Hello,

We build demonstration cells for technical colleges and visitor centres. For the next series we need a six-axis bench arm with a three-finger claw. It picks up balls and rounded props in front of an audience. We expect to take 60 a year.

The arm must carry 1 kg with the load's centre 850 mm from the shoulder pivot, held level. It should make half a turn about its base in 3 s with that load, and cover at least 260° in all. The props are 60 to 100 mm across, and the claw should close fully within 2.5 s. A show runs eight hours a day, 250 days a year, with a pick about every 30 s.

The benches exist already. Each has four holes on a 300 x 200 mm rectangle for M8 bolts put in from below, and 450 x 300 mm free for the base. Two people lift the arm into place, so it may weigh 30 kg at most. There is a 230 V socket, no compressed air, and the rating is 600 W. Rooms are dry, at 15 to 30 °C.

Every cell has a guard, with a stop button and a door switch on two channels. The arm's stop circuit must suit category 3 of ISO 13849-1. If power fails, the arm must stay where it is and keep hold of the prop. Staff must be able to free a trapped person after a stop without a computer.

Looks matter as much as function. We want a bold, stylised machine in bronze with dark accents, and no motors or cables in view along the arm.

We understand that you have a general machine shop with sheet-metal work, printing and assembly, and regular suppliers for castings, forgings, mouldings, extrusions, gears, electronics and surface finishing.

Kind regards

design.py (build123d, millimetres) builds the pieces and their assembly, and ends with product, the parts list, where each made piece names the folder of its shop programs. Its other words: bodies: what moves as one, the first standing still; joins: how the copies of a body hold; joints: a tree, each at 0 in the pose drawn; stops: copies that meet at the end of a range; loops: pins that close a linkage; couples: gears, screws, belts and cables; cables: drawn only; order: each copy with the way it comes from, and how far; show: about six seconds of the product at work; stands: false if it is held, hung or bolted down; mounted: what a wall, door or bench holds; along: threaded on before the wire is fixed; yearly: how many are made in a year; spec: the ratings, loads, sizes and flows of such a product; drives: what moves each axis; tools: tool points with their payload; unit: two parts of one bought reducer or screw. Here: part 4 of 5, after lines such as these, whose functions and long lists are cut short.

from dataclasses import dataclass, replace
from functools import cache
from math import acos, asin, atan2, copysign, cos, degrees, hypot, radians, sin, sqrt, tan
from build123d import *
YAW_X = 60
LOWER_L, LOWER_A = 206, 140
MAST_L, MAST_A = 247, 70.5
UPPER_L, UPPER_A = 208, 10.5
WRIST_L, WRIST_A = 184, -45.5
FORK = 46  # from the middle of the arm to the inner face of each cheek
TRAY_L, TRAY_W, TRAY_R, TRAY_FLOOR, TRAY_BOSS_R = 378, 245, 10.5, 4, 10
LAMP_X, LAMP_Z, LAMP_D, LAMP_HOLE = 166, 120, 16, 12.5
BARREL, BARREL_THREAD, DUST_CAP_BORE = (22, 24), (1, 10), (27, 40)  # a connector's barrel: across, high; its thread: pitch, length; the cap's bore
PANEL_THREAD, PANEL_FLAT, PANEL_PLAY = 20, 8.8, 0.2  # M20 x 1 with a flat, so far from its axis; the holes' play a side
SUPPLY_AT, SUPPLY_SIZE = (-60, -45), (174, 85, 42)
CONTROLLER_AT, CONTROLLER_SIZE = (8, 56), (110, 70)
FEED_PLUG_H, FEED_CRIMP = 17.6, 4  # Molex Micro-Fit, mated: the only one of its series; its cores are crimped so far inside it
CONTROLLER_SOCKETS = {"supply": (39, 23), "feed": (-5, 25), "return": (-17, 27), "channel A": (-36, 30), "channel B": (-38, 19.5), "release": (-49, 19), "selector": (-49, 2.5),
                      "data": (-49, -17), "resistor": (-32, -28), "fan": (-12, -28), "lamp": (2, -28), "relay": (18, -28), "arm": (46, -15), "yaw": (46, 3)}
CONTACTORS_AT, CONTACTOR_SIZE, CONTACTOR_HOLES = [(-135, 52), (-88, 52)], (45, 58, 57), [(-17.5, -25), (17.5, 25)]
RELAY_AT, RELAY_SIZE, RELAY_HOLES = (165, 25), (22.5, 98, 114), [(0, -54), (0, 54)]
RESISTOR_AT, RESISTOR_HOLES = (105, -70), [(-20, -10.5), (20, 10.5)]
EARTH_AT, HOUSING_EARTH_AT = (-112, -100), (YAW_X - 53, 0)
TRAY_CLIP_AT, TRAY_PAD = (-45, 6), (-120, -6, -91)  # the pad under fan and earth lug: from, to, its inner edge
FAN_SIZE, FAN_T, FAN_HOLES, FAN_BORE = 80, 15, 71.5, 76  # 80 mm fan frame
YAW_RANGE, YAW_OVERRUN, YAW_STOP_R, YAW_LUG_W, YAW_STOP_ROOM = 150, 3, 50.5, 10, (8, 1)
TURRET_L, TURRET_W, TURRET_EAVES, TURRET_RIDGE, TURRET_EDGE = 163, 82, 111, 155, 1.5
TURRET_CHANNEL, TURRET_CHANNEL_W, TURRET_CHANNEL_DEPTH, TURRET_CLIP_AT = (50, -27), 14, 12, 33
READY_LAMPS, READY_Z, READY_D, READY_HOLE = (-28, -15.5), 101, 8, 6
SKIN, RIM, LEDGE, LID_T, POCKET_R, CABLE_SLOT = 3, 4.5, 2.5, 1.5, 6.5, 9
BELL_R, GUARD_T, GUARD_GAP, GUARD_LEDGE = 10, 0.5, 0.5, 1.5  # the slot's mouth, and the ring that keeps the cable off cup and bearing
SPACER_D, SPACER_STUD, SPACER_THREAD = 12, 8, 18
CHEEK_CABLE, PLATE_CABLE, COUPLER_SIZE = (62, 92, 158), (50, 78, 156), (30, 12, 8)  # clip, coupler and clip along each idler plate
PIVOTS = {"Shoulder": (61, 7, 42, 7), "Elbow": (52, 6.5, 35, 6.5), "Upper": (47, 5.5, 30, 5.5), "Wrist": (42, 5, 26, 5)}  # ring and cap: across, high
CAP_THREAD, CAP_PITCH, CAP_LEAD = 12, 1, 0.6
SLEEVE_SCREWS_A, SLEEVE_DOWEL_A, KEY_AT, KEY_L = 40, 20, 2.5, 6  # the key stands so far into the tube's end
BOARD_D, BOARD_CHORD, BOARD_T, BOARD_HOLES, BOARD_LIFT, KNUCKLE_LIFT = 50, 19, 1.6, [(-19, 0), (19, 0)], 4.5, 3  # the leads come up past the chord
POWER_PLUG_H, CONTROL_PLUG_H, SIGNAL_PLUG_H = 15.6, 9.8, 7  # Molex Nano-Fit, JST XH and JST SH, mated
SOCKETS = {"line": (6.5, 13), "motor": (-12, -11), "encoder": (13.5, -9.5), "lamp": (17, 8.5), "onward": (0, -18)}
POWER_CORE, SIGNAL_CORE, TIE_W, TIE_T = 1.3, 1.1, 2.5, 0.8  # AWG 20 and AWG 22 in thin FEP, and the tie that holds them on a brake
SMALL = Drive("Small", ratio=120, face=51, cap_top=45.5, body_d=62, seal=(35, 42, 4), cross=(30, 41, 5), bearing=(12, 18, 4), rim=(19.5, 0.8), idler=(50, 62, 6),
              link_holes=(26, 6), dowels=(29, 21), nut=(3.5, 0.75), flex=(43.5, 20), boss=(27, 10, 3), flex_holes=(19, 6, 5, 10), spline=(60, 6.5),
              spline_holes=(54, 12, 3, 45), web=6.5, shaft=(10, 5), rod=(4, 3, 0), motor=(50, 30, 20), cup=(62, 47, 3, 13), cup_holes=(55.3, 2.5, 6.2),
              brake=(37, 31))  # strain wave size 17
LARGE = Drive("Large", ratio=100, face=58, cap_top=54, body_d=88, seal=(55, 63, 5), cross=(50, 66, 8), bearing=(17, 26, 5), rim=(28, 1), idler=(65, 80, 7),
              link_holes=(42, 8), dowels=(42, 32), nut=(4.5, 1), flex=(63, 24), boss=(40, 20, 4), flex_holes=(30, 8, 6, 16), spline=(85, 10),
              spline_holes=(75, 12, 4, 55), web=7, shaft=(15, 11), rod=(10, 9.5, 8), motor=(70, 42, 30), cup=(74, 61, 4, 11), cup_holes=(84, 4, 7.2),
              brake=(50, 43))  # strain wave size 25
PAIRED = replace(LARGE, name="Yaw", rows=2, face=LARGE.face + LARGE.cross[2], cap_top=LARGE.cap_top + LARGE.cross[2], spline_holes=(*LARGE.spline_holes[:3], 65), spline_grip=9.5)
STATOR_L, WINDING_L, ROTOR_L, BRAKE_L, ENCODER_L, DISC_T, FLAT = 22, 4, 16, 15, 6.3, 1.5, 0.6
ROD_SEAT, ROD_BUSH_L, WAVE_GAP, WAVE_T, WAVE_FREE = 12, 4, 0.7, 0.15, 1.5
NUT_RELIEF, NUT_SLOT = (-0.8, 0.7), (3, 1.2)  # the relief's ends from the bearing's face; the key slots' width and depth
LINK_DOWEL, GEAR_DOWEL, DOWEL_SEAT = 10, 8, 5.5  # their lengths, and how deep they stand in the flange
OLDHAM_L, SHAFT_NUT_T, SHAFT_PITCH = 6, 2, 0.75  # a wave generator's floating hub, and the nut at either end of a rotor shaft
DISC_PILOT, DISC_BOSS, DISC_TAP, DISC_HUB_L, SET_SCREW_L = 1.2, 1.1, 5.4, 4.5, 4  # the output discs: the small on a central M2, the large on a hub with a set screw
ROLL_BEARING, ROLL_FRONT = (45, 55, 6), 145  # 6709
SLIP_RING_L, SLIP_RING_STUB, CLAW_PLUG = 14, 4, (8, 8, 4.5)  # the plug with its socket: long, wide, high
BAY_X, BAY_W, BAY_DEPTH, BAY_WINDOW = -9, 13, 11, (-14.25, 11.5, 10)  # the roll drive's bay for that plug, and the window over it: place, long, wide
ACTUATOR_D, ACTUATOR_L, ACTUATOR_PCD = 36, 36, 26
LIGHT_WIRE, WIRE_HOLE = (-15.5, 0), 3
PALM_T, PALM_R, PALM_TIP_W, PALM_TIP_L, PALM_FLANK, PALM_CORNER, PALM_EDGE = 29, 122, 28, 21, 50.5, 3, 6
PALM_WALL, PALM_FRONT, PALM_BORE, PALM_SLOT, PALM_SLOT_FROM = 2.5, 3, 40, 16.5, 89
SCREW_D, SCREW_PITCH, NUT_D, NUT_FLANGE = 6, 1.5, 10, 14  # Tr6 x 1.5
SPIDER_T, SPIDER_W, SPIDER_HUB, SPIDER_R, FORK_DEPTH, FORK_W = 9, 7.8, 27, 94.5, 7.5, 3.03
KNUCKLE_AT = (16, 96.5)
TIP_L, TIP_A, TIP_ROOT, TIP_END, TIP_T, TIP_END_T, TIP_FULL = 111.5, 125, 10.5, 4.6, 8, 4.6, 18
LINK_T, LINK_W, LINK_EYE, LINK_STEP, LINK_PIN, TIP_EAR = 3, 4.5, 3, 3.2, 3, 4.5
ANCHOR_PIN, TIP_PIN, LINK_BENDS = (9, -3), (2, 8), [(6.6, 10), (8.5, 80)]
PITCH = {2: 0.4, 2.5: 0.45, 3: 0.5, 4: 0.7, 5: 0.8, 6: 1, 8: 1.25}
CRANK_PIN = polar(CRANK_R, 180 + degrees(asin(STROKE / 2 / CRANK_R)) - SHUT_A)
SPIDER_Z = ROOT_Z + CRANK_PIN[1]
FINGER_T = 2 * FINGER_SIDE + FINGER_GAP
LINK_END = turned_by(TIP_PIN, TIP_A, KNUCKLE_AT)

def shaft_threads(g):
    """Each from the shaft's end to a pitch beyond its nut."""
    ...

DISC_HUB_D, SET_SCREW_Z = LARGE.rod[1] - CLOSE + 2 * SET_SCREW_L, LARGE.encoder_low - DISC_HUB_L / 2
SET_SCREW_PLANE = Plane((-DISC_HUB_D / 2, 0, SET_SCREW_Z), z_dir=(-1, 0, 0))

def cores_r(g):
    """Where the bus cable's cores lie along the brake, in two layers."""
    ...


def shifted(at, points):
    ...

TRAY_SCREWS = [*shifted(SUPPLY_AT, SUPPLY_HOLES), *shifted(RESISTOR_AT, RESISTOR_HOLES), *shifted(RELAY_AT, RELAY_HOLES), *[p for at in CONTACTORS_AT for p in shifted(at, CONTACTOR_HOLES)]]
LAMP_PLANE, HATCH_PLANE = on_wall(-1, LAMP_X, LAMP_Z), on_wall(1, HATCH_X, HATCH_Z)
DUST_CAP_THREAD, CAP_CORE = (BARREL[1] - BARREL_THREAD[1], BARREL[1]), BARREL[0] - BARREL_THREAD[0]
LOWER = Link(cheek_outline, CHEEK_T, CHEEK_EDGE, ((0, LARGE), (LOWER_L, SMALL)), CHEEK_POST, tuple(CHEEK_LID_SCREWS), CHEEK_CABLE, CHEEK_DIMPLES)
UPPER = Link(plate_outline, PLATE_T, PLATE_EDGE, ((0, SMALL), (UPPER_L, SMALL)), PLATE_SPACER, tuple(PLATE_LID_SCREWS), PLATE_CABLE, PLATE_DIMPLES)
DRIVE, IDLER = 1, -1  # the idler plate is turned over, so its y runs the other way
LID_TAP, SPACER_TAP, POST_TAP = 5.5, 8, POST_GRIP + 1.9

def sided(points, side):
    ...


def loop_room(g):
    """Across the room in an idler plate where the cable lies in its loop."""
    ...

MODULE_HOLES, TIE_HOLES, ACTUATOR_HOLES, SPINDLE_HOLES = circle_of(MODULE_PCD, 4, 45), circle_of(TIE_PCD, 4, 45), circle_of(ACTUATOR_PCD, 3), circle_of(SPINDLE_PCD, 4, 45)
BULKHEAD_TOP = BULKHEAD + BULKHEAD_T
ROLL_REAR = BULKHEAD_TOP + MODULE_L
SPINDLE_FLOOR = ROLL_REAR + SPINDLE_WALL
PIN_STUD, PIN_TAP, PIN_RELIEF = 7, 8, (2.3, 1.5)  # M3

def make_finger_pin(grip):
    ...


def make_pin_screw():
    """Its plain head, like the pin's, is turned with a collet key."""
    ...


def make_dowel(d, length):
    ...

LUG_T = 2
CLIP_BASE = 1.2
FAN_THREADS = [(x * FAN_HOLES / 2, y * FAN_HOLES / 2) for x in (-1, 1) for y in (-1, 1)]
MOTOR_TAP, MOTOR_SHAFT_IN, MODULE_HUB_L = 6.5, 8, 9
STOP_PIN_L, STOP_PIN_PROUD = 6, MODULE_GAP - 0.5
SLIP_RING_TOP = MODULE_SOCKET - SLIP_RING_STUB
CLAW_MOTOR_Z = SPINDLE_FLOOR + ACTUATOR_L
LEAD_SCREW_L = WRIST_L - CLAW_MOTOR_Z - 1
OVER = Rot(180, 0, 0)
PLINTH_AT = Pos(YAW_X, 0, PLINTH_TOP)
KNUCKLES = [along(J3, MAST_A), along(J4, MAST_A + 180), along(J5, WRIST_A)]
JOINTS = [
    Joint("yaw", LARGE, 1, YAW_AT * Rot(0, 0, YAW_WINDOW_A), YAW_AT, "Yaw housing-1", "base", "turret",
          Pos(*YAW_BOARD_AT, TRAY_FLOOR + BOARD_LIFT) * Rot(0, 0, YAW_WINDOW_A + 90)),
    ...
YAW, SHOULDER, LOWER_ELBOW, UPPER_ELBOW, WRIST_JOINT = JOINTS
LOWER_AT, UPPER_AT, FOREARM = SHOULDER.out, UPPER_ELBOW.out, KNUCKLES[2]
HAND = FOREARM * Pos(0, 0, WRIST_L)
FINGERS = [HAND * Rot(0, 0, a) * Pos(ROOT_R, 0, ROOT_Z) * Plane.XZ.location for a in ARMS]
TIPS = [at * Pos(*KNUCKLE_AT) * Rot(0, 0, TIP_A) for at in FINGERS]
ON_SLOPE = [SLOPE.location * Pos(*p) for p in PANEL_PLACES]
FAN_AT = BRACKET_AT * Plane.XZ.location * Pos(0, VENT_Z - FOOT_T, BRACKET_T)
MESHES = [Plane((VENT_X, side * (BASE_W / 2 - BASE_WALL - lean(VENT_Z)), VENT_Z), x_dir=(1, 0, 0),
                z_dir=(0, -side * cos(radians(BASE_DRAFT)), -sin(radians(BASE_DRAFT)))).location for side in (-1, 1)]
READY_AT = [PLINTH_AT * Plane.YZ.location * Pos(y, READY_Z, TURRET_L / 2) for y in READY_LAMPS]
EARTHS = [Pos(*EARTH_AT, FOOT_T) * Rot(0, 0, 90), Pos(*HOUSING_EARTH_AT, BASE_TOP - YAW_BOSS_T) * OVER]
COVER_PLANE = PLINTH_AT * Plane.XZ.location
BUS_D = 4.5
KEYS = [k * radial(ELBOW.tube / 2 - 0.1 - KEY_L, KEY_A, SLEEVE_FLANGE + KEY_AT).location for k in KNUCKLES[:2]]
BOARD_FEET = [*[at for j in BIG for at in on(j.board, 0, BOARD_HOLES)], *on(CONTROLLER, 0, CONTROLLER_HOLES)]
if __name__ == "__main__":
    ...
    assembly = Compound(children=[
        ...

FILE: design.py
        *[at * Pos(*CRANK_PIN, -8) * make_dowel(LINK_PIN, 16) for at in FINGERS],  # Crank pin
        *[at * Pos(*p, -TIP_T / 2) * make_dowel(LINK_PIN, TIP_T) for at in FINGERS for p in (ANCHOR_PIN, LINK_END)],  # Link pin
        *[at * Pos(0, 0, PALM_TIP_W / 2) * make_finger_pin(PALM_TIP_W) for at in FINGERS],  # Root pin
        *[at * Pos(0, 0, FINGER_T / 2) * make_finger_pin(FINGER_T) for at in TIPS],  # Knuckle pin
        *[at * OVER * Pos(0, 0, grip / 2) * make_pin_screw() for pair in zip(FINGERS, TIPS) for at, grip in zip(pair, (PALM_TIP_W, FINGER_T))],  # Pin screw
    ])


# ======== The product ========

BRONZE, DARK, CARBON, TIP_GREY = "#6a5839 paint", "black anodised aluminium", "#26272a plastic", "#4d5154 paint"
ALU, HARD_ALU, SHEET = "aluminium 6061-T6", "aluminium 7075-T6", "aluminium 5052-H32"


def thread(d, start, end, male=False, pitch=None):
    return {"male": male, "d": d, "pitch": pitch or PITCH[d], "from": list(start), "to": list(end)}


def made(name, material, finish, *threads):
    return {name: {"folder": name.lower().replace(" ", "_"), "material": material, "finish": finish, **({"threads": list(threads)} if threads else {})}}


def bought(name, what, grams=None, finish=None, material=None, threads=None, flexible=False):
    given = {"bought": what, "grams": grams, "finish": finish, "material": material, "threads": threads, "flexible": flexible}
    return {name: {key: value for key, value in given.items() if value}}


def bearing(name, what, size, grams):
    what = f"{what}, {size[0]} x {size[1]} x {size[2]}"
    return bought(f"{name} inner", what, round(0.45 * grams, 1), "steel") | bought(f"{name} outer", what, round(0.55 * grams, 1), "steel")


def output_pieces(g):
    stud = thread(g.cross[0], (0, 0, g.flex_top), (0, 0, g.cross_low + NUT_RELIEF[0]), True, g.nut[1])
    return (made(f"{g.name} gear sleeve", ALU, DARK) | made(f"{g.name} output flange", HARD_ALU, DARK, stud)
            | bought(f"{g.name} spline screw", "ISO4762 M{}x{}".format(*g.spline_holes[2:])))


def joint_pieces(g, gear, motor, brake, numbers, grams):
    n, reducer = g.name, f"strain wave reducer, component set size {gear}, {g.ratio}:1, with Oldham coupling in its wave generator"
    motor, brake = f"frameless brushless motor {g.motor[0]} x {STATOR_L}, 48 V, {motor}", f"spring-applied brake {g.brake[0]} x {BRAKE_L}, 48 V, {brake}"
    encoder = f"dual absolute magnetic encoder {g.brake[0]} mm, 3.3 V"
    nut = thread(g.cross[0], (0, 0, g.flex_top), (0, 0, g.cross_low), pitch=g.nut[1])
    studs = [thread(g.shaft[0], (0, 0, end), (0, 0, run_out), True, SHAFT_PITCH) for end, run_out in shaft_threads(g)]
    set_screw = [thread(3, (-DISC_HUB_D / 2, 0, SET_SCREW_Z), (-g.rod[1] / 2, 0, SET_SCREW_Z))] * (g is LARGE)
    return (made(f"{n} bearing cap", ALU, DARK) | output_pieces(g) | made(f"{n} motor cup", ALU, DARK)
            | made(f"{n} bearing nut", "steel C45", "blackened steel", nut) | made(f"{n} rotor shaft", "alloy steel 42CrMo4", "blackened steel", *studs)
            | made(f"{n} encoder rod", "stainless steel 304", "stainless steel") | made(f"{n} cable guard", "PET", "white plastic")
            | bought(f"{n} shaft nut", f"thin panel nut M{g.shaft[0]} x {SHAFT_PITCH}", g.shaft[0] / 10, "zinc steel", threads=[thread(g.shaft[0], (0, 0, 0), (0, 0, SHAFT_NUT_T), pitch=SHAFT_PITCH)])
            | bought(f"{n} cable tie", f"heat-stabilised cable tie {TIE_W} wide", 0.3, "black plastic", "PA6")
            | bought(f"{n} disc screw", f"ISO4026 M3x{SET_SCREW_L}" if g is LARGE else "ISO10642 M2x6")
            | bought(f"{n} rod bush", f"self-lubricating polymer bush {g.rod[0]} x {g.rod[0] + 2} x {ROD_BUSH_L}", 0.1, "yellow plastic", "acetal (POM)")
            | bought(f"{n} wave washer", f"wave spring washer for a bearing of {g.bearing[1]} outside, {WAVE_FREE} high when free", 0.1, "blackened steel", "spring steel", flexible=True)
            | bought(f"{n} circular spline", reducer, grams[0], "steel") | bought(f"{n} flexspline", reducer, grams[1], "steel") | bought(f"{n} wave generator", reducer, grams[2], "steel")
            | bought(f"{n} stator", motor, grams[3], "copper") | bought(f"{n} rotor", motor, grams[4], "blackened steel")
            | bought(f"{n} brake", brake, grams[5], "zinc steel") | bought(f"{n} brake disc", brake, grams[6], "blackened steel")
            | bought(f"{n} encoder head", encoder, 8, "green plastic") | bought(f"{n} motor disc", encoder, 3, "black plastic") | bought(f"{n} output disc", encoder, 3, "black plastic", threads=set_screw)
            | bearing(f"{n} cross bearing", "crossed roller bearing", g.cross, grams[7]) | bearing(f"{n} rotor bearing", f"sealed ball bearing {numbers[0]}", g.bearing, grams[8])
            | bearing(f"{n} flanged bearing", f"sealed flanged ball bearing F{numbers[0]}", g.bearing, grams[8]) | bearing(f"{n} idler bearing", f"sealed ball bearing {numbers[1]}", g.idler, grams[9])
            | bought(f"{n} seal", "radial shaft seal {} x {} x {}".format(*g.seal), 4, "black rubber", "rubber NBR")
            | bought(f"{n} flexspline screw", "ISO4762 M{}x{}".format(*g.flex_holes[2:]))
            | bought(f"{n} flange screw", "ISO4762 M5x12") | bought(f"{n} brake screw", "ISO4762 M2.5x20"))


def pivot_pieces(name):
    ring_h = PIVOTS[name][1]
    return made(f"{name} ring", "acetal (POM)", "#26272a plastic") | made(f"{name} cap", ALU, BRONZE, thread(CAP_THREAD, (0, 0, -2), (0, 0, -ring_h - SKIN), True, CAP_PITCH))


def plate_threads(link, side):
    caps = [thread(CAP_THREAD, (x, 0, link.t), (x, 0, g.face - FORK if side == DRIVE else link.t - SKIN), pitch=CAP_PITCH) for x, g in link.joints]
    x, y = sided([link.spacer], side)[0]
    return caps + ([thread(5, (x, y, LID_T), (x, y, LID_T + SPACER_TAP))] if side == IDLER and link is UPPER else [])


ROLL_DRIVE = "hollow-shaft servo actuator 48 x 45, 48 V 20 W, with strain wave gear 100:1, output bearing, brake, absolute output encoder, CAN driver, slip ring and a socket for the next drive"
CLAW_DRIVE = "linear actuator 36 x 36, 48 V 30 W: flat servo motor, planetary gear, thrust bearing and CAN driver, with lead screw Tr6x1.5 and nut"
PANEL_THREADS = [thread(PANEL_THREAD, (0, 0, 0), (0, 0, -14), True, 1)]
CONNECTOR_THREADS = [thread(PANEL_THREAD, (0, 0, 0), (0, 0, -18), True, 1), thread(BARREL[0], (0, 0, 4), (0, 0, BARREL[1]), True, BARREL_THREAD[0])]
ROLL_THREADS = [thread(3, (x, y, BULKHEAD_TOP), (x, y, BULKHEAD_TOP + MOTOR_TAP)) for x, y in MODULE_HOLES]
CLAW_THREADS = [thread(3, (x, y, -ACTUATOR_L), (x, y, MOTOR_TAP - ACTUATOR_L)) for x, y in ACTUATOR_HOLES]
PIECES = (
    made("Foot plate", ALU, BRONZE) | made("Base housing", "aluminium A356", BRONZE) | made("Fan bracket", SHEET, "aluminium") | made("Hatch", SHEET, BRONZE)
    | made("Connector cap", "acetal (POM)", "#3c3f45 plastic", thread(BARREL[0], *[(0, 0, z) for z in DUST_CAP_THREAD], pitch=BARREL_THREAD[0]))
    | made("Controller board", "FR4", "green plastic") | made("Joint board", "FR4", "green plastic") | made("Light board", "FR4", "white plastic")
    | made("Yaw housing", ALU, DARK) | made("Plinth", ALU, BRONZE) | made("Turret", ALU, BRONZE) | made("Turret cover", SHEET, BRONZE) | made("Cover tongue", SHEET, BRONZE)
    | joint_pieces(LARGE, 25, "0.9 N m at 3 A rms", "1.2 N m", (6803, 6713), (184, 60, 170, 190, 60, 150, 20, 80, 8, 65)) | output_pieces(PAIRED)
    | joint_pieces(SMALL, 17, "0.5 N m at 2.5 A rms", "0.6 N m", (6701, 6710), (64, 28, 55, 100, 35, 85, 10, 20, 3, 35))
    | made("Drive cheek", ALU, BRONZE, *plate_threads(LOWER, DRIVE)) | made("Idler cheek", ALU, BRONZE, *plate_threads(LOWER, IDLER)) | made("Cheek lid", SHEET, BRONZE)
    | made("Drive plate", ALU, BRONZE, *plate_threads(UPPER, DRIVE)) | made("Idler plate", ALU, BRONZE, *plate_threads(UPPER, IDLER)) | made("Plate lid", SHEET, BRONZE)
    | made("Link spacer", ALU, BRONZE, thread(5, (0, 0, -FORK - 2), (0, 0, -FORK - SPACER_STUD), True)) | made("Fork post", ALU, BRONZE)
    | pivot_pieces("Shoulder") | pivot_pieces("Elbow") | pivot_pieces("Upper") | pivot_pieces("Wrist")
    | made("Elbow knuckle", ALU, BRONZE) | made("Upper knuckle", ALU, BRONZE) | made("Wrist knuckle", ALU, BRONZE) | made("Tube sleeve", ALU, DARK)
    | made("Elbow collar", ALU, BRONZE) | made("Wrist collar", ALU, BRONZE)
    | made("Wrist sleeve", ALU, DARK) | made("Roll spindle", HARD_ALU, DARK) | made("Guide sleeve", "phosphor bronze", "bronze")
    | made("Palm", ALU, BRONZE) | made("Palm cover", ALU, BRONZE) | made("Spider", "alloy steel 42CrMo4", "blackened steel") | made("Bezel", ALU, "#33332e paint") | made("Lens", "acrylic", "white plastic")
    | made("Finger", ALU, BRONZE) | made("Finger plate", ALU, BRONZE) | made("Finger tip", HARD_ALU, TIP_GREY) | made("Link anchor", ALU, BRONZE)
    | made("Tip link", "alloy steel 42CrMo4", "blackened steel") | made("Tip pad", "rubber NBR", "#4d5154 rubber") | made("Seat pad", "rubber NBR", "#4d5154 rubber")
    | made("Root pin", "steel C45", "blackened steel", thread(3, (0, 0, 0.1 - PALM_TIP_W), (0, 0, PIN_TAP - PALM_TIP_W)))
    | made("Knuckle pin", "steel C45", "blackened steel", thread(3, (0, 0, 0.1 - FINGER_T), (0, 0, PIN_TAP - FINGER_T)))
    | made("Pin screw", "steel C45", "blackened steel", thread(3, (0, 0, -PIN_RELIEF[1]), (0, 0, -PIN_STUD), True))
    | bought("Mast tube", "woven carbon fibre tube 64 x 60, cut to length and notched", 95, CARBON, "carbon fibre")
    | bought("Forearm tube", "woven carbon fibre tube 60 x 58, cut to length", 31, CARBON, "carbon fibre")
    | bought("Mains connector", "circular panel connector M20 with a flat, coupling thread M22 x 1, 2 poles and earth, 250 V 10 A", 35, "black plastic", threads=CONNECTOR_THREADS)
    | bought("Data connector", "circular panel connector M20 with a flat, coupling thread M22 x 1, 12 poles: RS-485, two stop channels and reset", 35, "black plastic", threads=CONNECTOR_THREADS)
    | bought("Mains switch", "two-pole panel switch with thermal fuse, 250 V 5 A", 25, "black plastic", threads=PANEL_THREADS)
    | bought("Release button", "hold-to-run push button M20, one make and one positively driven break contact, 48 V DC 3 A", 25, "black plastic", threads=PANEL_THREADS)
    | bought("Axis selector", "rotary cam switch M20, 8 positions, binary coded, with one make and one break contact off position 0, 48 V DC 3 A", 30, "black plastic", threads=PANEL_THREADS)
    | bought("Contactor", "three-pole mini contactor with mirror contact, DC-1 20 A at 60 V, coil 48 V DC 3 W", 225, "grey plastic")
    | bought("Safety relay", "two-channel safety relay 22.5 mm, 48 V, with two safety outputs, monitored reset and feedback loop, on mounting feet", 200, "yellow plastic")
    | bought("Bus coupler", "in-line connector pair, 8 poles, 6.5 A each", 4, "black plastic", "PA6") | bought("Foot dowel", "hollow dowel 10 x 6.6 x 6", 2, "steel")
    | bought("Panel nut", "panel nut M20 x 1", 6, "zinc steel", threads=[thread(20, (0, 0, 0), (0, 0, 4), pitch=1)])
    | bought("Status lamp", "red LED panel lamp M12, 48 V 0.5 W", 4, "#f01010 plastic", threads=[thread(12, (0, 0, 0), (0, 0, -17), True, 1)])
    | bought("Lamp nut", "panel nut M12 x 1", 3, "zinc steel", threads=[thread(12, (0, 0, 0), (0, 0, 4), pitch=1)])
    | bought("Ready lamp", "white LED panel lamp 6 mm, 48 V 0.2 W", 1, "white plastic") | bought("Toothed washer", "toothed lock washer DIN 6798 A4.3", 0.13, "zinc steel")
    | bought("Cable liner", "nylon tube 8 x 6, cut to length", 2.7, "white plastic", "PA6") | bought("Cable bush", "nylon cable bush 20 x 18 x 10", 0.7, "white plastic", "PA6")
    | {name: {"bought": f"self-adhesive clip for {BUS_D} mm cable", "grams": 0.4, "finish": "black plastic", "material": "PA6"} for name in ("Cheek clip", "Plate clip", "Yaw clip")}
    | {name: {"bought": f"hardened dowel pin ISO 8734 3 x {length}", "grams": round(0.055 * length, 2), "finish": "steel"} for name, length in (
        ("Crank pin", 16), ("Link pin", TIP_T), ("Wrist dowel", LINK_DOWEL), ("Sleeve dowel", LINK_DOWEL), ("Tube key", KEY_L), ("Roll stop pin", STOP_PIN_L))}
    | {name: {"bought": f"diamond dowel pin 3 m6 x {length}, hardened and ground", "grams": round(0.049 * length, 2), "finish": "steel"} for name, length in (("Link dowel", LINK_DOWEL), ("Gear dowel", GEAR_DOWEL))}
    | bought("Vent mesh", "woven steel filter mesh, black", 6, "blackened steel") | bought("Power supply", "enclosed power supply 230 V to 48 V 600 W, fused, with its own fan", 900, "aluminium")
    | bought("Braking resistor", "aluminium-housed resistor 22 ohm 50 W", 30, "brass") | bought("Earth lug", "ring terminal M4", 1, "brass")
    | bought("Fan", "fan 80 x 15, 48 V 2 W", 60, "black plastic", threads=[thread(4, (x, y, 0), (x, y, FAN_T)) for x, y in FAN_THREADS])
    | bought("Board spacer", f"nylon spacer 6 x 3.2 x {BOARD_LIFT}", 0.1, "white plastic", "PA6") | bought("Knuckle spacer", f"nylon spacer 6 x 3.2 x {KNUCKLE_LIFT}", 0.07, "white plastic", "PA6")
    | bought("Roll motor", ROLL_DRIVE, 230, "steel") | bought("Roll motor shaft", ROLL_DRIVE, 45, "steel", threads=ROLL_THREADS)
    | bought("Slip ring", ROLL_DRIVE, 2, "black plastic") | bought("Slip ring rotor", ROLL_DRIVE, 0.2, "black plastic")
    | bought("Claw plug", "wire-to-board plug, 4 poles, 2 A, keyed and latched, in its socket", 0.3, "white plastic", "PA6")
    | bought("Claw motor", CLAW_DRIVE, 150, "steel", threads=CLAW_THREADS)
    | bought("Lead screw", CLAW_DRIVE, 8, "steel", threads=[thread(SCREW_D, (0, 0, 2.5), (0, 0, LEAD_SCREW_L), True, SCREW_PITCH)])
    | bought("Claw nut", CLAW_DRIVE, 6, "bronze", threads=[thread(SCREW_D, (0, 0, -SPIDER_T / 2), (0, 0, SPIDER_T / 2 + 1.5), pitch=SCREW_PITCH)])
    | bearing("Roll bearing", "sealed ball bearing 6709", ROLL_BEARING, 25)
    | {name: {"bought": "sintered bronze bush 5 x 7 x 4", "grams": 0.6, "finish": "bronze", "material": "sintered bronze"} for name in ("Root bush", "Tip bush")}
    | {name: {"bought": size} for size, names in {
        "ISO4762 M6x20": ("Foot screw", "Turret screw"), "ISO4762 M5x16": ("Yaw screw",), "ISO4762 M4x10": ("Fan screw",), "ISO4762 M4x6": ("Earth screw",),
        "ISO4762 M8x120": ("Post screw",), "ISO4762 M6x8": ("Yaw stop screw",), "ISO4762 M3x40": ("Tie screw",), "ISO4762 M3x12": ("Wrist screw", "Sleeve screw"), "ISO4762 M2.5x20": ("Small cup screw",),
        "ISO4762 M3x10": ("Board screw",), "ISO4762 M3x6": ("Tray screw",), "ISO7380 M3x6": ("Cover screw", "Cheek lid screw", "Plate lid screw", "Hatch screw"),
        "ISO10642 M5x30": ("Spacer screw",), "ISO10642 M4x10": ("Cup screw",), "ISO10642 M3x10": ("Palm screw", "Roll motor screw", "Claw motor screw"),
        "ISO10642 M5x12": ("Guide screw",), "ISO10642 M3x8": ("Spindle screw", "Anchor screw"), "ISO10642 M2.5x8": ("Bezel screw",),
        "ISO2338 5x16": ("Turret dowel",)}.items() for name in names})


def copies(name, count=1, lot=1):
    """The names of that lot of count copies."""
    return [f"{name}-{(lot - 1) * count + k + 1}" for k in range(count)]


def of(j, name, count=1):
    return copies(f"{j.g.name} {name}", count, j.number)


def ones(*names, lot=1):
    return [f"{name}-{lot}" for name in names]


def spot(place, *point):
    return [round(v, 3) for v in (place * Pos(*point)).position]


def way(place, *direction):
    return [round(v, 5) for v in (place * Pos(*direction)).position - place.position]


def put(names, place=None, direction=(0, 0, 1), travel=60):
    return {"put": names, **({"from": way(place, *direction), "travel": travel} if place else {})}


def group(name, *steps):
    return {"group": name, "steps": list(steps)}


BODIES = {name: [] for name in ("base", "turret", "lower link", "mast", "upper link", "forearm", "hand")}
JOINS, BACK, WORLD = [], (0, 0, -1), Pos()


def idler_bearing(j):
    return [f"{j.g.name} idler bearing {part}-{j.number if j.g is SMALL else 1}" for part in ("inner", "outer")]

def joint_steps(j, first=()):
    """Builds one drive into its housing, and lists its bodies and joins. No bearing is pressed through its balls.
    Brake, encoder and gear are held by screws and nuts alone, and come out again in the reverse order."""
    g, n = j.g, JOINTS.index(j) + 1
    cap, cup, nut, shaft, rod, bush, wave, spline, flex, generator, stator, rotor, brake, disc, head, motor_disc, output_disc, disc_screw, seal = (
        of(j, name)[0] for name in ("bearing cap", "motor cup", "bearing nut", "rotor shaft", "encoder rod", "rod bush", "wave washer", "circular spline", "flexspline",
                                    "wave generator", "stator", "rotor", "brake", "brake disc", "encoder head", "motor disc", "output disc", "disc screw", "seal"))
    lot = j.number if g is SMALL else 1
    sleeve, flange, tie = ones(f"{j.front.name} gear sleeve", f"{j.front.name} output flange", f"{g.name} cable tie", lot=lot)
    rows = [ones(f"{g.name} cross bearing inner", f"{g.name} cross bearing outer", lot=j.number + row + (j is SHOULDER)) for row in range(j.front.rows)]
    front, rear = (of(j, f"{kind} bearing inner") + of(j, f"{kind} bearing outer") for kind in ("flanged", "rotor"))
    nuts, pins, dowels = of(j, "shaft nut", 2), copies("Gear dowel", 2, n), copies("Link dowel", 2, n)
    spline_screws, flex_screws, brake_screws = copies(f"{j.front.name} spline screw", g.spline_holes[1], lot), of(j, "flexspline screw", g.flex_holes[1]), of(j, "brake screw", 3)
    cup_screws, ties = copies("Cup screw" if g is LARGE else "Small cup screw", 4, j.number), [tie] * (j is not YAW)
    BODIES[j.holder] += [j.housing, cap, sleeve, cup, wave, spline, stator, brake, head, seal, *[outer for _, outer in (*rows, front, rear)], *spline_screws, *brake_screws, *cup_screws,
                         *ties, f"Joint board-{n}", *sum(board_fixings(j), [])]
    BODIES[j.driven] += [flange, nut, rod, flex, output_disc, disc_screw, *[inner for inner, _ in rows], *pins, *dowels, *flex_screws, *of(j, "flange screw", g.link_holes[1])]
    BODIES[f"{j.name} rotor"] = [shaft, rotor, generator, disc, motor_disc, bush, front[0], rear[0], *nuts]
    JOINS.extend([[stator, j.housing, "glue"], [rotor, shaft, "glue"], [bush, shaft, "press"], [front[0], shaft, "press"], [rear[0], shaft, "press"], [front[1], j.housing, "glue"],
                  [seal, cap, "press"], *[join for inner, outer in rows for join in ([inner, flange, "press"], [outer, sleeve, "press"])], [rod, flange, "glue"],
                  *[[pin, flange, "press"] for pin in pins + dowels], *[[tie, brake, "tie"] for tie in ties]])
    return [put([j.housing]), *first, put([stator], j.case, BACK),
            group(f"{j.name} rotor", put([shaft]), put([bush], j.case, BACK), put([rotor], j.case, BACK), put(front, j.case), put(rear, j.case, BACK)),
            put([f"@{j.name} rotor"], j.case, BACK, 80), put([wave], j.case, BACK), put([cup], j.case, BACK), put(cup_screws, j.case, BACK, 40),
            *[put(idler_bearing(j), j.case, BACK)] * (j is not YAW),
            put([brake, disc], j.case, BACK), *[put([tie], j.case, BACK) for tie in ties], put([motor_disc], j.case, BACK), put(nuts[1:], j.case, BACK), put([head], j.case, BACK),
            put(brake_screws, j.case, BACK), put([generator], j.case), put(nuts[:1], j.case), put([spline], j.case),
            group(f"{j.name} output", put([sleeve]), *[put(row, j.case) for row in rows], put([cap], j.case), put([seal], j.case), put([flange], j.case), put(dowels, j.case),
                  put([nut], j.case, BACK), put(pins, j.case, BACK), put([flex], j.case, BACK), put(flex_screws, j.case, BACK), put([rod], j.case, BACK)),
            put([f"@{j.name} output"], j.case, travel=130), put(spline_screws, j.case, travel=70), put([output_disc], j.case, BACK),
            put([disc_screw], j.out * SET_SCREW_PLANE.location, travel=10) if g is LARGE else put([disc_screw], j.case, BACK)]


def board_fixings(j):
    """A joint board's spacers and screws."""
    if j.g is LARGE:
        return copies("Board spacer", 2, j.number), copies("Board screw", 2, j.number)
    return copies("Knuckle spacer", 2, j.number), copies("Board screw", 2, len(BOARD_FEET) // 2 + j.number)


def board_steps(name, spacers, screws, place):
    return [put(spacers, place), put([name], place), put(screws, place)]


def joint_board_steps(j, place):
    return board_steps(f"Joint board-{JOINTS.index(j) + 1}", *board_fixings(j), place)


def elbow_steps(j):
    """An elbow with its board, plugged up, and then its sleeve and collar."""
    n, at = j.number, KNUCKLES[j.number - 1]
    sleeve, key, dowel, collar = ones("Tube sleeve", "Tube key", "Sleeve dowel", "Elbow collar", lot=n)
    JOINS.extend([[key, sleeve, "press"], [dowel, j.housing, "press"], [collar, j.housing, "glue"], [sleeve, "Mast tube-1", "glue"]])
    return group(j.name, *joint_steps(j), *joint_board_steps(j, at), put([dowel], at), group(f"sleeve {n}", put([sleeve]), put([key], KEYS[n - 1], travel=15)), put([f"@sleeve {n}"], at),
                 put(copies("Sleeve screw", 6, n), at), put([collar], at))


def link_steps(link, body, kind, lot, first, second, carried, tie, pivots):
    """Closes a pair of plates over their two joints; carried is the group with the second joint.
    The idler plate comes first: the two joints' cables are coupled in its open pocket, and its lid slides in over them."""
    at, lid, count = first.out, kind.capitalize() + " lid", len(link.screws)
    drive, idler, lids, stuck = f"Drive {kind}-1", f"Idler {kind}-1", copies(lid, 2), [*copies(kind.capitalize() + " clip", 2), f"Bus coupler-{lot}"]
    trim = [[c for name in pivots for c in copies(f"{name} {part}", 1, side)] for side in (1, 2) for part in ("ring", "cap")]
    stuck += [f"{j.g.name} cable guard-{j.number if j.g is SMALL else 1}" for j in (first, second)]
    BODIES[body] += [drive, idler, *lids, *stuck, *copies(f"{lid} screw", 2 * count), *tie, *sum(trim, [])]
    JOINS.extend([piece, idler, "glue"] for piece in stuck)
    for j in (first, second):
        inner, outer = idler_bearing(j)
        BODIES[j.holder].append(inner)
        BODIES[body].append(outer)
        JOINS.append([outer, idler, "glue"])
    return [group(f"idler {kind}", put([idler]), put(stuck, at, travel=25)), put([f"@idler {kind}"], at, BACK), put([f"@{carried}"], at, travel=130),
            {"put": lids[1:], "path": [way(at, 0, 0, LID_T + 0.2), way(at, 0, 120, 0)]}, put(copies(f"{lid} screw", count, 2), at, travel=20), put(tie[:1], at),
            group(f"drive {kind}", put([drive]), put(lids[:1], at, BACK), put(copies(f"{lid} screw", count, 1), at, BACK)),
            put([f"@drive {kind}"], at), *[put(of(j, "flange screw", j.g.link_holes[1]), at) for j in (first, second)],
            put(tie[1:], at, travel=130), put(trim[0], at), put(trim[1], at), put(trim[2], at, BACK), put(trim[3], at, BACK)]


def finger_steps(n):
    at, tip_at = FINGERS[n - 1], TIPS[n - 1]
    finger, plate, tip, pad, anchor, link, crank, root_pin, knuckle_pin, anchor_screw = ones(
        "Finger", "Finger plate", "Finger tip", "Tip pad", "Link anchor", "Tip link", "Crank pin", "Root pin", "Knuckle pin", "Anchor screw", lot=n)
    root_bushes, tip_bushes, link_pins, screws = (copies(name, 2, n) for name in ("Root bush", "Tip bush", "Link pin", "Pin screw"))
    BODIES["hand"] += [anchor, anchor_screw, link_pins[0], root_pin, screws[0]]
    BODIES.update({f"finger {n}": [finger, plate, crank, *root_bushes, knuckle_pin, screws[1]], f"tip {n}": [tip, pad, *tip_bushes, link_pins[1]], f"link {n}": [link]})
    JOINS.extend([[plate, finger, "glue"], [pad, tip, "glue"], [crank, finger, "press"], [crank, plate, "press"], [root_bushes[0], finger, "press"], [root_bushes[1], plate, "press"],
                  [tip_bushes[0], tip, "press"], [tip_bushes[1], tip, "press"], [link_pins[0], anchor, "press"], [link_pins[1], tip, "glue"]])
    return [group(f"linkage {n}", put([tip]), put([pad], tip_at, (0, 1, 0), 20), put(tip_bushes[:1], at, BACK, 20), put(tip_bushes[1:], at, travel=20), put(link_pins[1:], at, travel=20), put([link], at, travel=20),
                  put(link_pins[:1], at, travel=20), put([anchor], at, BACK, 20)),
            group(f"finger {n}", put([finger]), put(root_bushes[:1], at, BACK, 20), put([crank], at, travel=30), put([f"@linkage {n}"], at, travel=30), put([plate], at, travel=30),
                  put(root_bushes[1:], at, travel=20), put([knuckle_pin], tip_at, travel=30), put(screws[1:], tip_at, BACK, 20)),
            put([f"@finger {n}"], at, (1, 0, 0), 50), put([root_pin], at, travel=35), put(screws[:1], at, BACK, 20), put([anchor_screw], HAND, BACK, 15)]


ORDER = [
    put(["Foot plate-1"]), put([*ones("Toothed washer", "Fan bracket", "Yaw clip"), *copies("Foot dowel", 2)], WORLD), put(["Earth lug-1"], WORLD), put(["Earth screw-1", *copies("Fan screw", 2)], WORLD),
    put(["Fan-1"], FAN_AT), put(copies("Fan screw", 6)[2:], FAN_AT, BACK, 20),
    put([*ones("Power supply", "Braking resistor", "Safety relay"), *copies("Contactor", 2)], WORLD, travel=120), put(copies("Tray screw", len(TRAY_SCREWS)), WORLD),
    *board_steps("Controller board-1", copies("Board spacer", 4, 2), copies("Board screw", 4, 2), WORLD), *joint_board_steps(YAW, WORLD),
    group("shoulder", *joint_steps(SHOULDER, joint_board_steps(SHOULDER, SHOULDER.board)), put(copies("Ready lamp", 2), READY_AT[0], travel=30)),
    group("turret", *joint_steps(YAW), put(["Yaw stop screw-1"], WORLD), put(["Cable liner-1"], WORLD, travel=135), put(["Plinth-1"], WORLD),
          put(of(YAW, "flange screw", LARGE.link_holes[1]), WORLD), put([*copies("Turret dowel", 2), "Yaw clip-2", "Cable bush-1"], WORLD), put(["@shoulder"], WORLD), put(copies("Turret screw", 4), WORLD, BACK, 30),
          *[step for n, outward in ((1, (0, 0, 1)), (2, BACK)) for step in (put([f"Turret cover-{n}"], COVER_PLANE, (1, 0, 0), 170), put([f"Cover tongue-{n}"], COVER_PLANE, (-1, 0, 0), 70),
                                                                            put(copies("Cover screw", 5, n), COVER_PLANE, outward))]),
    group("housing", put(["Base housing-1"]), put(ones("Mains connector", "Data connector", "Mains switch", "Release button", "Axis selector"), ON_SLOPE[0], travel=80),
          put(copies("Panel nut", 5), ON_SLOPE[0], BACK, 30), put(copies("Connector cap", 2), ON_SLOPE[0]), put(["Status lamp-1"], LAMP_PLANE.location, travel=30), put(["Lamp nut-1"], LAMP_PLANE.location, BACK, 20),
          put(["Vent mesh-1"], MESHES[0], travel=30), put(["Vent mesh-2"], MESHES[1], travel=30), put(["@turret"], WORLD, travel=120), put(copies("Yaw screw", 6), WORLD, BACK, 30),
          *[put([name], WORLD, BACK, 30) for name in ones("Toothed washer", "Earth lug", "Earth screw", lot=2)]),
    put(["@housing"], WORLD, travel=130), put(copies("Foot screw", 8), WORLD, BACK, 30), put(["Hatch-1"], HATCH_PLANE.location), put(copies("Hatch screw", 4), HATCH_PLANE.location),
    elbow_steps(LOWER_ELBOW), elbow_steps(UPPER_ELBOW),
    group("mast", put(["Mast tube-1"]), put(["@lower elbow"], KNUCKLES[0], BACK), put(["@upper elbow"], KNUCKLES[1], BACK)),
    *link_steps(LOWER, "lower link", "cheek", 1, SHOULDER, LOWER_ELBOW, "mast", ones("Fork post", "Post screw"), ("Shoulder", "Elbow")),
    group("spindle", put(["Roll spindle-1"]), put(ones("Roll bearing inner", "Roll bearing outer"), HAND, BACK), put(ones("Claw motor", "Lead screw"), HAND), put(copies("Claw motor screw", 3), HAND, BACK),
          put(ones("Roll motor", "Roll motor shaft", "Slip ring", "Slip ring rotor"), HAND, BACK), put([*copies("Tie screw", 4), "Roll stop pin-1"], HAND, BACK),
          put(["Claw plug-1"], HAND, (-1, 0, 0), 20)),
    group("forearm", put(["Wrist sleeve-1"]), put(["Roll stop pin-2"], HAND, BACK), put(["Forearm tube-1"], HAND, travel=120), put(["@spindle"], HAND, travel=100),
          put(copies("Roll motor screw", 4), HAND, BACK)),
    group("spider", put(["Spider-1"]), put(["Claw nut-1"], HAND), put(["Guide sleeve-1"], HAND, BACK), put(copies("Guide screw", 3), HAND, BACK)),
    group("palm", put(["Bezel-1"]), put(["Seat pad-1"], HAND, travel=20), put(["Lens-1"], HAND, BACK), put(["Light board-1"], HAND, BACK), put(["Palm-1"], HAND, BACK), put(copies("Bezel screw", 3), HAND, BACK)),
    group("wrist", *joint_steps(WRIST_JOINT), *joint_board_steps(WRIST_JOINT, FOREARM), put(["Wrist dowel-1"], HAND), put(["@forearm"], HAND), put(copies("Wrist screw", 6), HAND, travel=25),
          put(["Wrist collar-1"], HAND, travel=115), put(["Palm cover-1"], HAND), put(copies("Spindle screw", 4), HAND), put(["@spider"], HAND, travel=70), put(["@palm"], HAND), put(copies("Palm screw", 6), HAND, BACK, 15),
          *finger_steps(1), *finger_steps(2), *finger_steps(3)),
    *link_steps(UPPER, "upper link", "plate", 2, UPPER_ELBOW, WRIST_JOINT, "wrist", ones("Link spacer", "Spacer screw"), ("Upper", "Wrist")),
]
BODIES["turret"] += ["Plinth-1", "Cable liner-1", "Cable bush-1", "Yaw clip-2", *copies("Turret screw", 4), *copies("Turret dowel", 2), *copies("Turret cover", 2), *copies("Cover tongue", 2), *copies("Cover screw", 10),
                     *copies("Ready lamp", 2)]
BODIES["mast"] += ["Mast tube-1", *copies("Tube sleeve", 2), *copies("Tube key", 2), *copies("Sleeve screw", 12), *copies("Sleeve dowel", 2), *copies("Elbow collar", 2)]
BODIES["forearm"] += [*ones("Wrist sleeve", "Wrist dowel", "Wrist collar", "Forearm tube", "Roll motor shaft", "Slip ring", "Roll bearing outer"), "Roll stop pin-2", *copies("Wrist screw", 6), *copies("Roll motor screw", 4)]
BODIES["hand"] += [*ones("Roll motor", "Slip ring rotor", "Claw plug", "Roll stop pin", "Roll bearing inner", "Roll spindle", "Palm", "Palm cover", "Claw motor", "Bezel", "Seat pad", "Lens", "Light board"),
                   *copies("Tie screw", 4), *copies("Claw motor screw", 3), *copies("Spindle screw", 4), *copies("Palm screw", 6), *copies("Bezel screw", 3)]
BODIES.update({"lead screw": ["Lead screw-1"], "spider": [*ones("Spider", "Claw nut", "Guide sleeve"), *copies("Guide screw", 3)]})
JOINS += [["Cable liner-1", "Large encoder rod-1", "glue"], *[[c, "Base housing-1", "glue"] for c in copies("Vent mesh", 2)], *[[c, "Turret-1", "glue"] for c in copies("Ready lamp", 2)],
          *[[c, "Plinth-1", "press"] for c in copies("Turret dowel", 2)], ["Yaw clip-1", "Foot plate-1", "glue"], ["Yaw clip-2", "Plinth-1", "glue"], ["Cable bush-1", "Plinth-1", "glue"],
          ["Wrist dowel-1", "Wrist knuckle-1", "press"], ["Wrist sleeve-1", "Forearm tube-1", "glue"], ["Roll stop pin-1", "Roll motor-1", "glue"], ["Roll stop pin-2", "Wrist sleeve-1", "press"],
          ["Roll bearing inner-1", "Roll spindle-1", "press"], ["Roll bearing outer-1", "Wrist sleeve-1", "glue"], ["Claw nut-1", "Spider-1", "glue"],
          ["Wrist collar-1", "Wrist knuckle-1", "glue"], ["Seat pad-1", "Bezel-1", "glue"]]


def hinge(name, parent, child, place, limits=None, point=(0, 0, 0)):
    return {"name": name, "type": "hinge", "on": parent, "moves": child, "at": spot(place, *point), "axis": way(place, 0, 0, 1), **({"range": list(limits)} if limits else {})}


def bent(low, high, now):
    return low - now, high - now


SHUT, OPEN = round(-PALM_T + SPIDER_T / 2 - SPIDER_Z, 2), round(-PALM_FRONT - SPIDER_T / 2 - SPIDER_Z, 2)
AXES = [
    hinge("yaw", "base", "turret", YAW.out, (-YAW_RANGE, YAW_RANGE)),
    hinge("shoulder", "turret", "lower link", SHOULDER.out, bent(-70, 90, 90 - LOWER_A)),
    hinge("lower elbow", "lower link", "mast", LOWER_ELBOW.out, bent(-100, 100, LOWER_A - MAST_A)),
    hinge("upper elbow", "mast", "upper link", UPPER_ELBOW.out, bent(-90, 90, MAST_A - UPPER_A)),
    hinge("wrist", "upper link", "forearm", WRIST_JOINT.out, bent(-90, 90, UPPER_A - WRIST_A)),
    hinge("roll", "forearm", "hand", FOREARM, (-170, 170), (0, 0, ROLL_FRONT)),
    {"name": "grip", "type": "slide", "on": "hand", "moves": "spider", "at": spot(HAND, 0, 0, SPIDER_Z), "axis": way(HAND, 0, 0, 1), "range": [SHUT, OPEN]},
    hinge("lead screw", "hand", "lead screw", FOREARM, None, (0, 0, CLAW_MOTOR_Z)),
    *[hinge(f"{j.name} rotor", j.holder, f"{j.name} rotor", j.case) for j in JOINTS],
    *[joint for n, at in enumerate(FINGERS, 1) for joint in (
        hinge(f"finger {n}", "hand", f"finger {n}", at), hinge(f"tip {n}", f"finger {n}", f"tip {n}", at, None, (*KNUCKLE_AT, 0)),
        hinge(f"link {n}", "hand", f"link {n}", at, None, (*ANCHOR_PIN, 0)))],
]


# ======== Cables, all ========

MAINS_WIRE, CONTROL_LEAD, SIGNAL_LEAD, PHASE_WIRE, THIN_WIRE, EARTH_LEAD = 2, 3, 2, 1.4, 1, 2.5
PHASES, PAIR = ("yellow plastic", "orange plastic", "blue plastic"), ("red plastic", "black plastic")
MAINS_CORES = [(MAINS_WIRE, f"{colour} plastic", side * MAINS_WIRE / 2, 0) for side, colour in ((-1, "brown"), (1, "blue"))]
BUS_CORES = [*[(POWER_CORE, f"{colour} plastic", (k - 1.5) * POWER_CORE, POWER_CORE / 2) for k, colour in enumerate(("red", "red", "black", "black"))],
             *[(SIGNAL_CORE, f"{colour} plastic", (k - 1) * SIGNAL_CORE, -SIGNAL_CORE / 2) for k, colour in enumerate(("orange", "yellow", "green"))]]
HAND_CORES = [(THIN_WIRE, f"{colour} plastic", (k - 1.5) * THIN_WIRE, 0) for k, colour in enumerate(("orange", "black", "yellow", "green"))]
CABLE_LEVEL, SUPPLY_LEVEL, ROOF_LEVEL = 42, 56, 120  # over the boards in the base, over its supply, and over its hatch
LEAD_WAY, LEAD_LIFT, CORES_LIFT = BOARD_CHORD + 3.5, 4.4, 4.7  # in a knuckle: up past the board's chord, and across over its plugs
LOOP_LIFT, LOOP_BOW = 2, 3  # a pitch joint's loop: over the plate's floor, and past the axis


def via(body, place, *points):
    """Corners of a cable's run on that body; with no body, the cable hangs free there."""
    return [(body, Vector(spot(place, *p))) for p in points]


def loose(cores, side, *runs):
    """Cores that run together without a sheath, each (d, finish, across, up) from their middle; side is the way across at the start.
    They go straight from corner to corner, with each bend rounded to three diameters or more of every core."""
    corners = [corner for run in runs for corner in run]
    ways = [(b[1] - a[1]).normalized() for a, b in zip(corners, corners[1:])]
    side = (Vector(side) - ways[0] * ways[0].dot(Vector(side))).normalized()
    stations = [(*corners[0], ways[0], side)]

    def shift(core, ahead, across):
        return across * core[2] + ahead.cross(across) * core[3]

    for (body, at), before, after in zip(corners[1:], ways, ways[1:]):
        angle, entry, reach = before.get_angle(after), side, 0
        if angle > 1:
            pivot = before.cross(after).normalized()
            side = side.rotate(Axis((0, 0, 0), pivot), angle)
            reach = max(3.05 * core[0] + shift(core, before, entry).dot(pivot.cross(before)) for core in cores) * tan(radians(angle) / 2)
        if body:
            stations += [(body, at - before * reach, before, entry)] * (reach > 0.1) + [(body, at + after * reach * (reach > 0.1), after, side)]
    stations.append((*corners[-1], ways[-1], side))
    return [{"d": core[0], "finish": core[1], "through": [[body, [round(v, 2) for v in at + shift(core, ahead, across)], [round(v, 4) for v in ahead]]
                                                          for body, at, ahead, across in stations]} for core in cores]


def cable(d, finish, *runs):
    return loose([(d, finish, 0, 0)], (3, 5, 7), *runs)[0]


def wires(d, finishes, side, *runs):
    """Single cores that lie side by side along one run."""
    shifts = [Vector(side).normalized() * d * (k - (len(finishes) - 1) / 2) for k in range(len(finishes))]
    return [cable(d, finish, *[[(body, at + shift) for body, at in run] for run in runs]) for finish, shift in zip(finishes, shifts)]


def plug_top(name):
    if name == "feed":
        return BOARD_T + FEED_PLUG_H - FEED_CRIMP
    return BOARD_T + (SIGNAL_PLUG_H if name in ("encoder", "lamp", "fan", "relay") else POWER_PLUG_H if name in ("line", "onward", "motor", "supply", "return", "arm", "yaw") else CONTROL_PLUG_H)


def socket(j, name, lift, shift=0):
    """Into a socket of a joint's board, from so far above its tallest plugs."""
    x, y = SOCKETS[name]
    return via(j.holder, j.board, (x + shift, y, plug_top("line") + lift), (x + shift, y, plug_top(name)))


def past_chord(j, x, name, shift=0):
    return via(j.holder, j.board, (x, LEAD_WAY, plug_top("line") + LEAD_LIFT - 0.2 * (name == "encoder"))) + socket(j, name, LEAD_LIFT - 0.2 * (name == "encoder"), shift)


def controller(name, shift=0, height=CABLE_LEVEL):
    x, y = shifted(CONTROLLER_AT, [CONTROLLER_SOCKETS[name]])[0]
    return via("base", WORLD, (x + shift, y, height), (x + shift, y, TRAY_FLOOR + BOARD_LIFT + plug_top(name)))


def to_idler(j, link, toward):
    """A joint's bus cable: from its board down the brake, in a slack loop past the axis, and along the idler plate to the coupler.
    From the board to the plate's clip it has no sheath, and each core bends by itself: to about R10, 8 diameters, at the ends of the joint's range."""
    floor, r, start = SKIN - FORK - link.t, cores_r(j.g), link.joints[toward < 0][0]
    low, high, mouth = floor + LOOP_LIFT, floor + CLIP_BASE + BUS_D / 2, loop_room(j.g) / 2 + 0.6 * BELL_R
    sheath, coupler = link.cable[1 - toward] - toward * 6 - start, link.cable[1] - toward * COUPLER_SIZE[0] / 2 - start
    if j.g is SMALL:
        x = SOCKETS["line"][0]
        from_plug = (socket(j, "line", CORES_LIFT)[::-1] + via(j.holder, j.board, (x, LEAD_WAY, plug_top("line") + CORES_LIFT), (x, LEAD_WAY, 13), (0, LEAD_WAY, 0))
                     + via(j.holder, j.case, (30, 0, -LEAD_WAY), (r, 0, -31)))
    else:
        from_plug = socket(j, "onward", 13.3)[::-1] + via(j.holder, j.case, (r, 0, -34))
    inward, outward = Vector(way(j.case, -1, 0, 0)), Vector(way(j.out, toward, 0, 0))
    middle, ahead = Vector(spot(j.case, 0, 0, low)) + (inward - outward).normalized() * LOOP_BOW, (inward + outward).normalized()
    loop = via(None, j.case, (r / 2, 0, low)) + [(None, middle - ahead), (j.holder, middle), (None, middle + ahead)] + via(None, j.out, (toward * r, 0, low))
    return [*loose(BUS_CORES, way(j.board, 1, 0, 0), from_plug, via(j.holder, j.case, (r, 0, low)), loop,
                   via(j.driven, j.out, (toward * mouth, 0, low), (sheath - toward * 2, 0, high), (sheath, 0, high))),
            cable(BUS_D, "black rubber", via(j.driven, j.out, (sheath, 0, high), (coupler, 0, high)))]


def joint_leads(j):
    """Motor, brake and encoder to the joint's board."""
    def case(*points):
        return via(j.holder, j.case, *points)
    if j is YAW:
        runs = (case((33.1, 5, -27.5)) + socket(j, "motor", 44.8), case((24.7, 4, -37)) + socket(j, "motor", 35.3, 2.5),
                case((17, -8, -53), (17, -8, -60)) + socket(j, "encoder", 12.3))
    elif j is SHOULDER:
        runs = (case((33.1, -5, -27.5), (38, -8, -27.5), (48, -12, -32.5)) + socket(j, "motor", 11.8), case((24.2, -6, -37)) + socket(j, "motor", 16.3, 2.5),
                case((21, 7, -51), (27.3, 7, -51), (27.3, 7, -36.5)) + socket(j, "encoder", 15.8))
    else:
        runs = (case((22.6, 6.5, -LEAD_WAY)) + past_chord(j, -6.5, "motor"), case((17.8, 5, -33), (21.5, 5.5, -31), (30, 10, -LEAD_WAY)) + past_chord(j, -10, "motor", -2.5),
                case((14.5, -7, -45.5), (20.8, -7, -45.5), (20.8, -7, -31), (30, -8, -LEAD_WAY)) + past_chord(j, 10.5, "encoder"))
    side = way(j.case, 0, 1, 0)
    return [*wires(PHASE_WIRE, PHASES, side, runs[0]), *wires(THIN_WIRE, PAIR, side, runs[1]), cable(SIGNAL_LEAD, "green rubber", runs[2])]


def base(*points):
    return via("base", WORLD, *points)


def contactor(n, x, y, lift=14):
    """Down into a terminal on top of a contactor."""
    top = TRAY_FLOOR + CONTACTOR_SIZE[2]
    return via("base", Pos(*CONTACTORS_AT[n]), (x, y, top + lift), (x, y, top))


def relay(end, z):
    """Into a terminal at either end of the safety relay."""
    return via("base", Pos(*RELAY_AT), (0, end * (RELAY_SIZE[1] / 2 + 12), z), (0, end * RELAY_SIZE[1] / 2, z))


def under_roof(y, z=ROOF_LEVEL):
    """Along the far wall, over the hatch."""
    return base((-45, y, z), (130, y, z))


MAINS, DATA, SWITCH, RELEASE, SELECTOR = ON_SLOPE
INPUT_X, OUTPUT_X, TERMINAL_Z = SUPPLY_AT[0] - SUPPLY_SIZE[0] / 2 + 7, SUPPLY_AT[0] + SUPPLY_SIZE[0] / 2 - 7, TRAY_FLOOR + LUG_T + 16
FOOT_EARTH, HOUSING_EARTH = via("base", EARTHS[0], (0, 26, 30), (0, 26, 2.5), (0, 16, 2.5)), via("base", EARTHS[1], (0, 24, 30), (0, 24, 2.5), (0, 16, 2.5))
CLIP_Z, RISER_Z = CLIP_BASE + BUS_D / 2, 20
HAND_LOOP = (-10, 6.5)  # the hand's lead has slack to be plugged before the forearm closes: where its loop turns down, and its foot
PIGTAIL_Z = ROLL_REAR - 1.2, ROLL_REAR - BAY_DEPTH + CLAW_PLUG[2] / 2
CABLES = [
    *loose(MAINS_CORES, (0, 1, 0), via("base", MAINS, (4, -3, -24), (4, -3, -36)), base((-100, 4, 50)), via("base", SWITCH, (-3, -4, -43), (-3, -4, -28))),
    *loose(MAINS_CORES, (0, 1, 0), via("base", SWITCH, (4, 0, -28), (4, 0, -36)), base((INPUT_X, -16, 46), (INPUT_X, -31, 40), (INPUT_X, -31, TERMINAL_Z))),
    cable(EARTH_LEAD, "#9acd32 plastic", via("base", MAINS, (-3, 3, -24), (-3, 3, -38)), base((-50, -55, 85), (HOUSING_EARTH_AT[0], -24, 85)), HOUSING_EARTH[1:]),
    cable(EARTH_LEAD, "#9acd32 plastic", HOUSING_EARTH[::-1], base((HOUSING_EARTH_AT[0], -24, 70), (-20, -78, 70), (-100, -78, 48), (-140, -78, 48), (-138, EARTH_AT[1], 36)), FOOT_EARTH[1:]),
    cable(EARTH_LEAD, "#9acd32 plastic", base((INPUT_X, -60, TERMINAL_Z), (INPUT_X, -60, 36), (-138, EARTH_AT[1], 36)), FOOT_EARTH[1:]),
    cable(BUS_D, "red plastic", base((OUTPUT_X, -34, TERMINAL_Z), (OUTPUT_X, -34, 39), (OUTPUT_X, 50, 41)), controller("supply", height=41)),
    cable(BUS_D, "red plastic", controller("feed", height=80)[::-1], contactor(1, 16, 3, 19)),
    cable(BUS_D, "red plastic", contactor(1, -6, -14, 16)[::-1], contactor(0, 10, -14, 16)),
    cable(BUS_D, "orange plastic", contactor(0, 17, 3, 24)[::-1], base((-40, 60, 88)), controller("return", height=88)),
    *[lead for n, channel, y, z, lift in ((1, "A", 90, 84, 11), (0, "B", 94, 96, 33)) for lead in (
        cable(SIGNAL_LEAD, "yellow plastic", contactor(n, 6, 18, 26)[::-1], under_roof(y), relay(1, z)),
        cable(CONTROL_LEAD, "yellow plastic", contactor(n, 19, 12, lift)[::-1], controller(f"channel {channel}", height=TRAY_FLOOR + CONTACTOR_SIZE[2] + lift + 4 * (1 - n))))],
    cable(SIGNAL_LEAD, "blue plastic", contactor(1, 6, -7, 30)[::-1], under_roof(86), relay(1, 72)),
    cable(SIGNAL_LEAD, "blue plastic", contactor(1, -17, -5, 8)[::-1], contactor(0, 16, -5, 8)),
    cable(SIGNAL_LEAD, "blue plastic", contactor(0, 20, -18, 8)[::-1], base((-105, -20, SUPPLY_LEVEL)), via("base", RELEASE, (-4, -4, -37), (-4, -4, -28))),
    cable(CONTROL_LEAD, "blue plastic", via("base", RELEASE, (-2, 5, -28), (-2, 5, -39)), via("base", SELECTOR, (-2, -5, -39), (-2, -5, -28))),
    cable(SIGNAL_LEAD, "red plastic", controller("relay", height=34)[::-1], base((45, -36, 34), (140, -36, 50)), relay(-1, 80)),
    cable(CONTROL_LEAD, "grey plastic", via("base", DATA, (-3, 0, -24), (-3, 0, -38)), under_roof(80), relay(1, 108)),
    cable(CONTROL_LEAD, "grey plastic", via("base", DATA, (3, 0, -24), (3, 0, -38)), controller("data", height=95)),
    cable(SIGNAL_LEAD, "white plastic", via("base", RELEASE, (-5, 0, -28), (-5, 0, -38)), base((-55, 10, 62), (-55, 62, 62)), controller("release", height=62)),
    cable(CONTROL_LEAD, "white plastic", via("base", SELECTOR, (-5, 0, -28), (-5, 0, -38)), base((-50, -10, SUPPLY_LEVEL), (-50, 40, SUPPLY_LEVEL)), controller("selector", height=SUPPLY_LEVEL)),
    *[cable(PHASE_WIRE, "white plastic", base((RESISTOR_AT[0] + end * 35, RESISTOR_AT[1], 13), (RESISTOR_AT[0] + end * 41, RESISTOR_AT[1], 13), (RESISTOR_AT[0] + end * 41, RESISTOR_AT[1] + 22, 13),
                                              (38 + end, -20, 13), (34 + end, 8 + end, 30)), controller("resistor", 5 * end, 32 + end)) for end in (-1, 1)],
    *wires(THIN_WIRE, PAIR, (1, 1, 1), via("base", FAN_AT, (FAN_SIZE / 2, -30, 7), (FAN_SIZE / 2 + 11, -30, 7)), controller("fan", height=53)),
    *wires(THIN_WIRE, PAIR, (1, 1, 1), via("base", LAMP_PLANE.location, (0, 0, -18), (0, 0, -28)), base((LAMP_X, -98, 50), (10, -60, 50)), controller("lamp", height=50)),
    cable(BUS_D, "black rubber", controller("yaw", height=40)[::-1], socket(YAW, "line", 14.3)),
    cable(BUS_D, "black rubber", controller("arm", height=46)[::-1], base((10, 41, 46), (-73, TRAY_CLIP_AT[1], 46), (-73, TRAY_CLIP_AT[1], TRAY_FLOOR + CLIP_Z), (-25, TRAY_CLIP_AT[1], TRAY_FLOOR + CLIP_Z), (YAW_X, 0, 14)),
          via("turret", PLINTH_AT, (0, 0, CLIP_Z), (*TURRET_CHANNEL, CLIP_Z), (*TURRET_CHANNEL, RISER_Z))),
    *loose(BUS_CORES, way(SHOULDER.board, 1, 0, 0), socket(SHOULDER, "line", 6.3)[::-1], via("turret", PLINTH_AT, (*TURRET_CHANNEL, RISER_Z))),
    *to_idler(SHOULDER, LOWER, 1), *to_idler(LOWER_ELBOW, LOWER, -1),
    cable(BUS_D, "black rubber", socket(LOWER_ELBOW, "onward", 20)[::-1], via("mast", KNUCKLES[0], (12, -18, 105), (-12, -18, MAST_L - 105)), socket(UPPER_ELBOW, "onward", 20)),
    *to_idler(UPPER_ELBOW, UPPER, 1), *to_idler(WRIST_JOINT, UPPER, -1),
    *[lead for j in JOINTS for lead in joint_leads(j)],
    *[wire for y, shift in zip(READY_LAMPS, (-1, 1)) for wire in wires(
        THIN_WIRE, PAIR, (1, 1, 0), via("turret", PLINTH_AT, (TURRET_L / 2 - 14, y, READY_Z), (56, y, READY_Z), (66, shift - 29, 72)), socket(SHOULDER, "lamp", 6, shift))],
    *loose(HAND_CORES, way(FOREARM, 1, 0, 0), socket(WRIST_JOINT, "onward", LEAD_LIFT)[::-1],
           via("forearm", WRIST_JOINT.board, (0, HAND_LOOP[0], plug_top("onward") + LEAD_LIFT), (0, *HAND_LOOP), (0, 0, HAND_LOOP[1])), via("forearm", FOREARM, (0, 0, SLIP_RING_TOP - SLIP_RING_L))),
    *loose(HAND_CORES, way(FOREARM, 0, 1, 0), via("hand", FOREARM, (BAY_X - 3, 0, SPINDLE_FLOOR), (BAY_X - 3, 0, PIGTAIL_Z[0]), *[(BAY_X - CLAW_PLUG[0] - 4, 0, z) for z in PIGTAIL_Z],
                                                  (BAY_X - CLAW_PLUG[0], 0, PIGTAIL_Z[1]))),
    cable(SIGNAL_LEAD, "black rubber", via("hand", FOREARM, (*LIGHT_WIRE, CLAW_MOTOR_Z), (*LIGHT_WIRE, WRIST_L))),
]

product = {
    "name": "Six-axis bench arm with three-finger claw",
    "yearly": 60,
    "pieces": PIECES,
    "bodies": BODIES,
    # Glue is retaining compound on round seats (a removable grade on outer rings and collars), epoxy on the tubes and finger plates,
    # contact cement under the pads, and tape under clips, couplers, guards and mesh
    # All screws but the two for earth, and the bearing and shaft nuts, get medium thread-locker, which is not listed
    "joins": JOINS,
    "joints": AXES,
    "stops": [{"joint": "grip", "at": SHUT, "between": ["Spider-1", "Palm cover-1"]}, {"joint": "grip", "at": OPEN, "between": ["Spider-1", "Palm-1"]}],
    "loops": [loop for n, at in enumerate(FINGERS, 1) for loop in (
        {"type": "slot", "between": ["spider", f"finger {n}"], "at": spot(at, *CRANK_PIN, 0), "axis": way(at, 0, 0, 1), "along": way(at, 1, 0, 0)},
        {"between": [f"link {n}", f"tip {n}"], "at": spot(at, *LINK_END, 0), "axis": way(at, 0, 0, 1)})],

    "couples": [*[{"follows": f"{j.name} rotor", "drive": j.name, "ratio": j.g.ratio if j in (LOWER_ELBOW, WRIST_JOINT) else -j.g.ratio,
                   "between": of(j, "wave generator") + of(j, "flexspline"), "unit": True} for j in JOINTS],
                {"follows": "lead screw", "drive": "grip", "ratio": -360 / SCREW_PITCH, "between": ["Lead screw-1", "Claw nut-1"], "unit": True}],
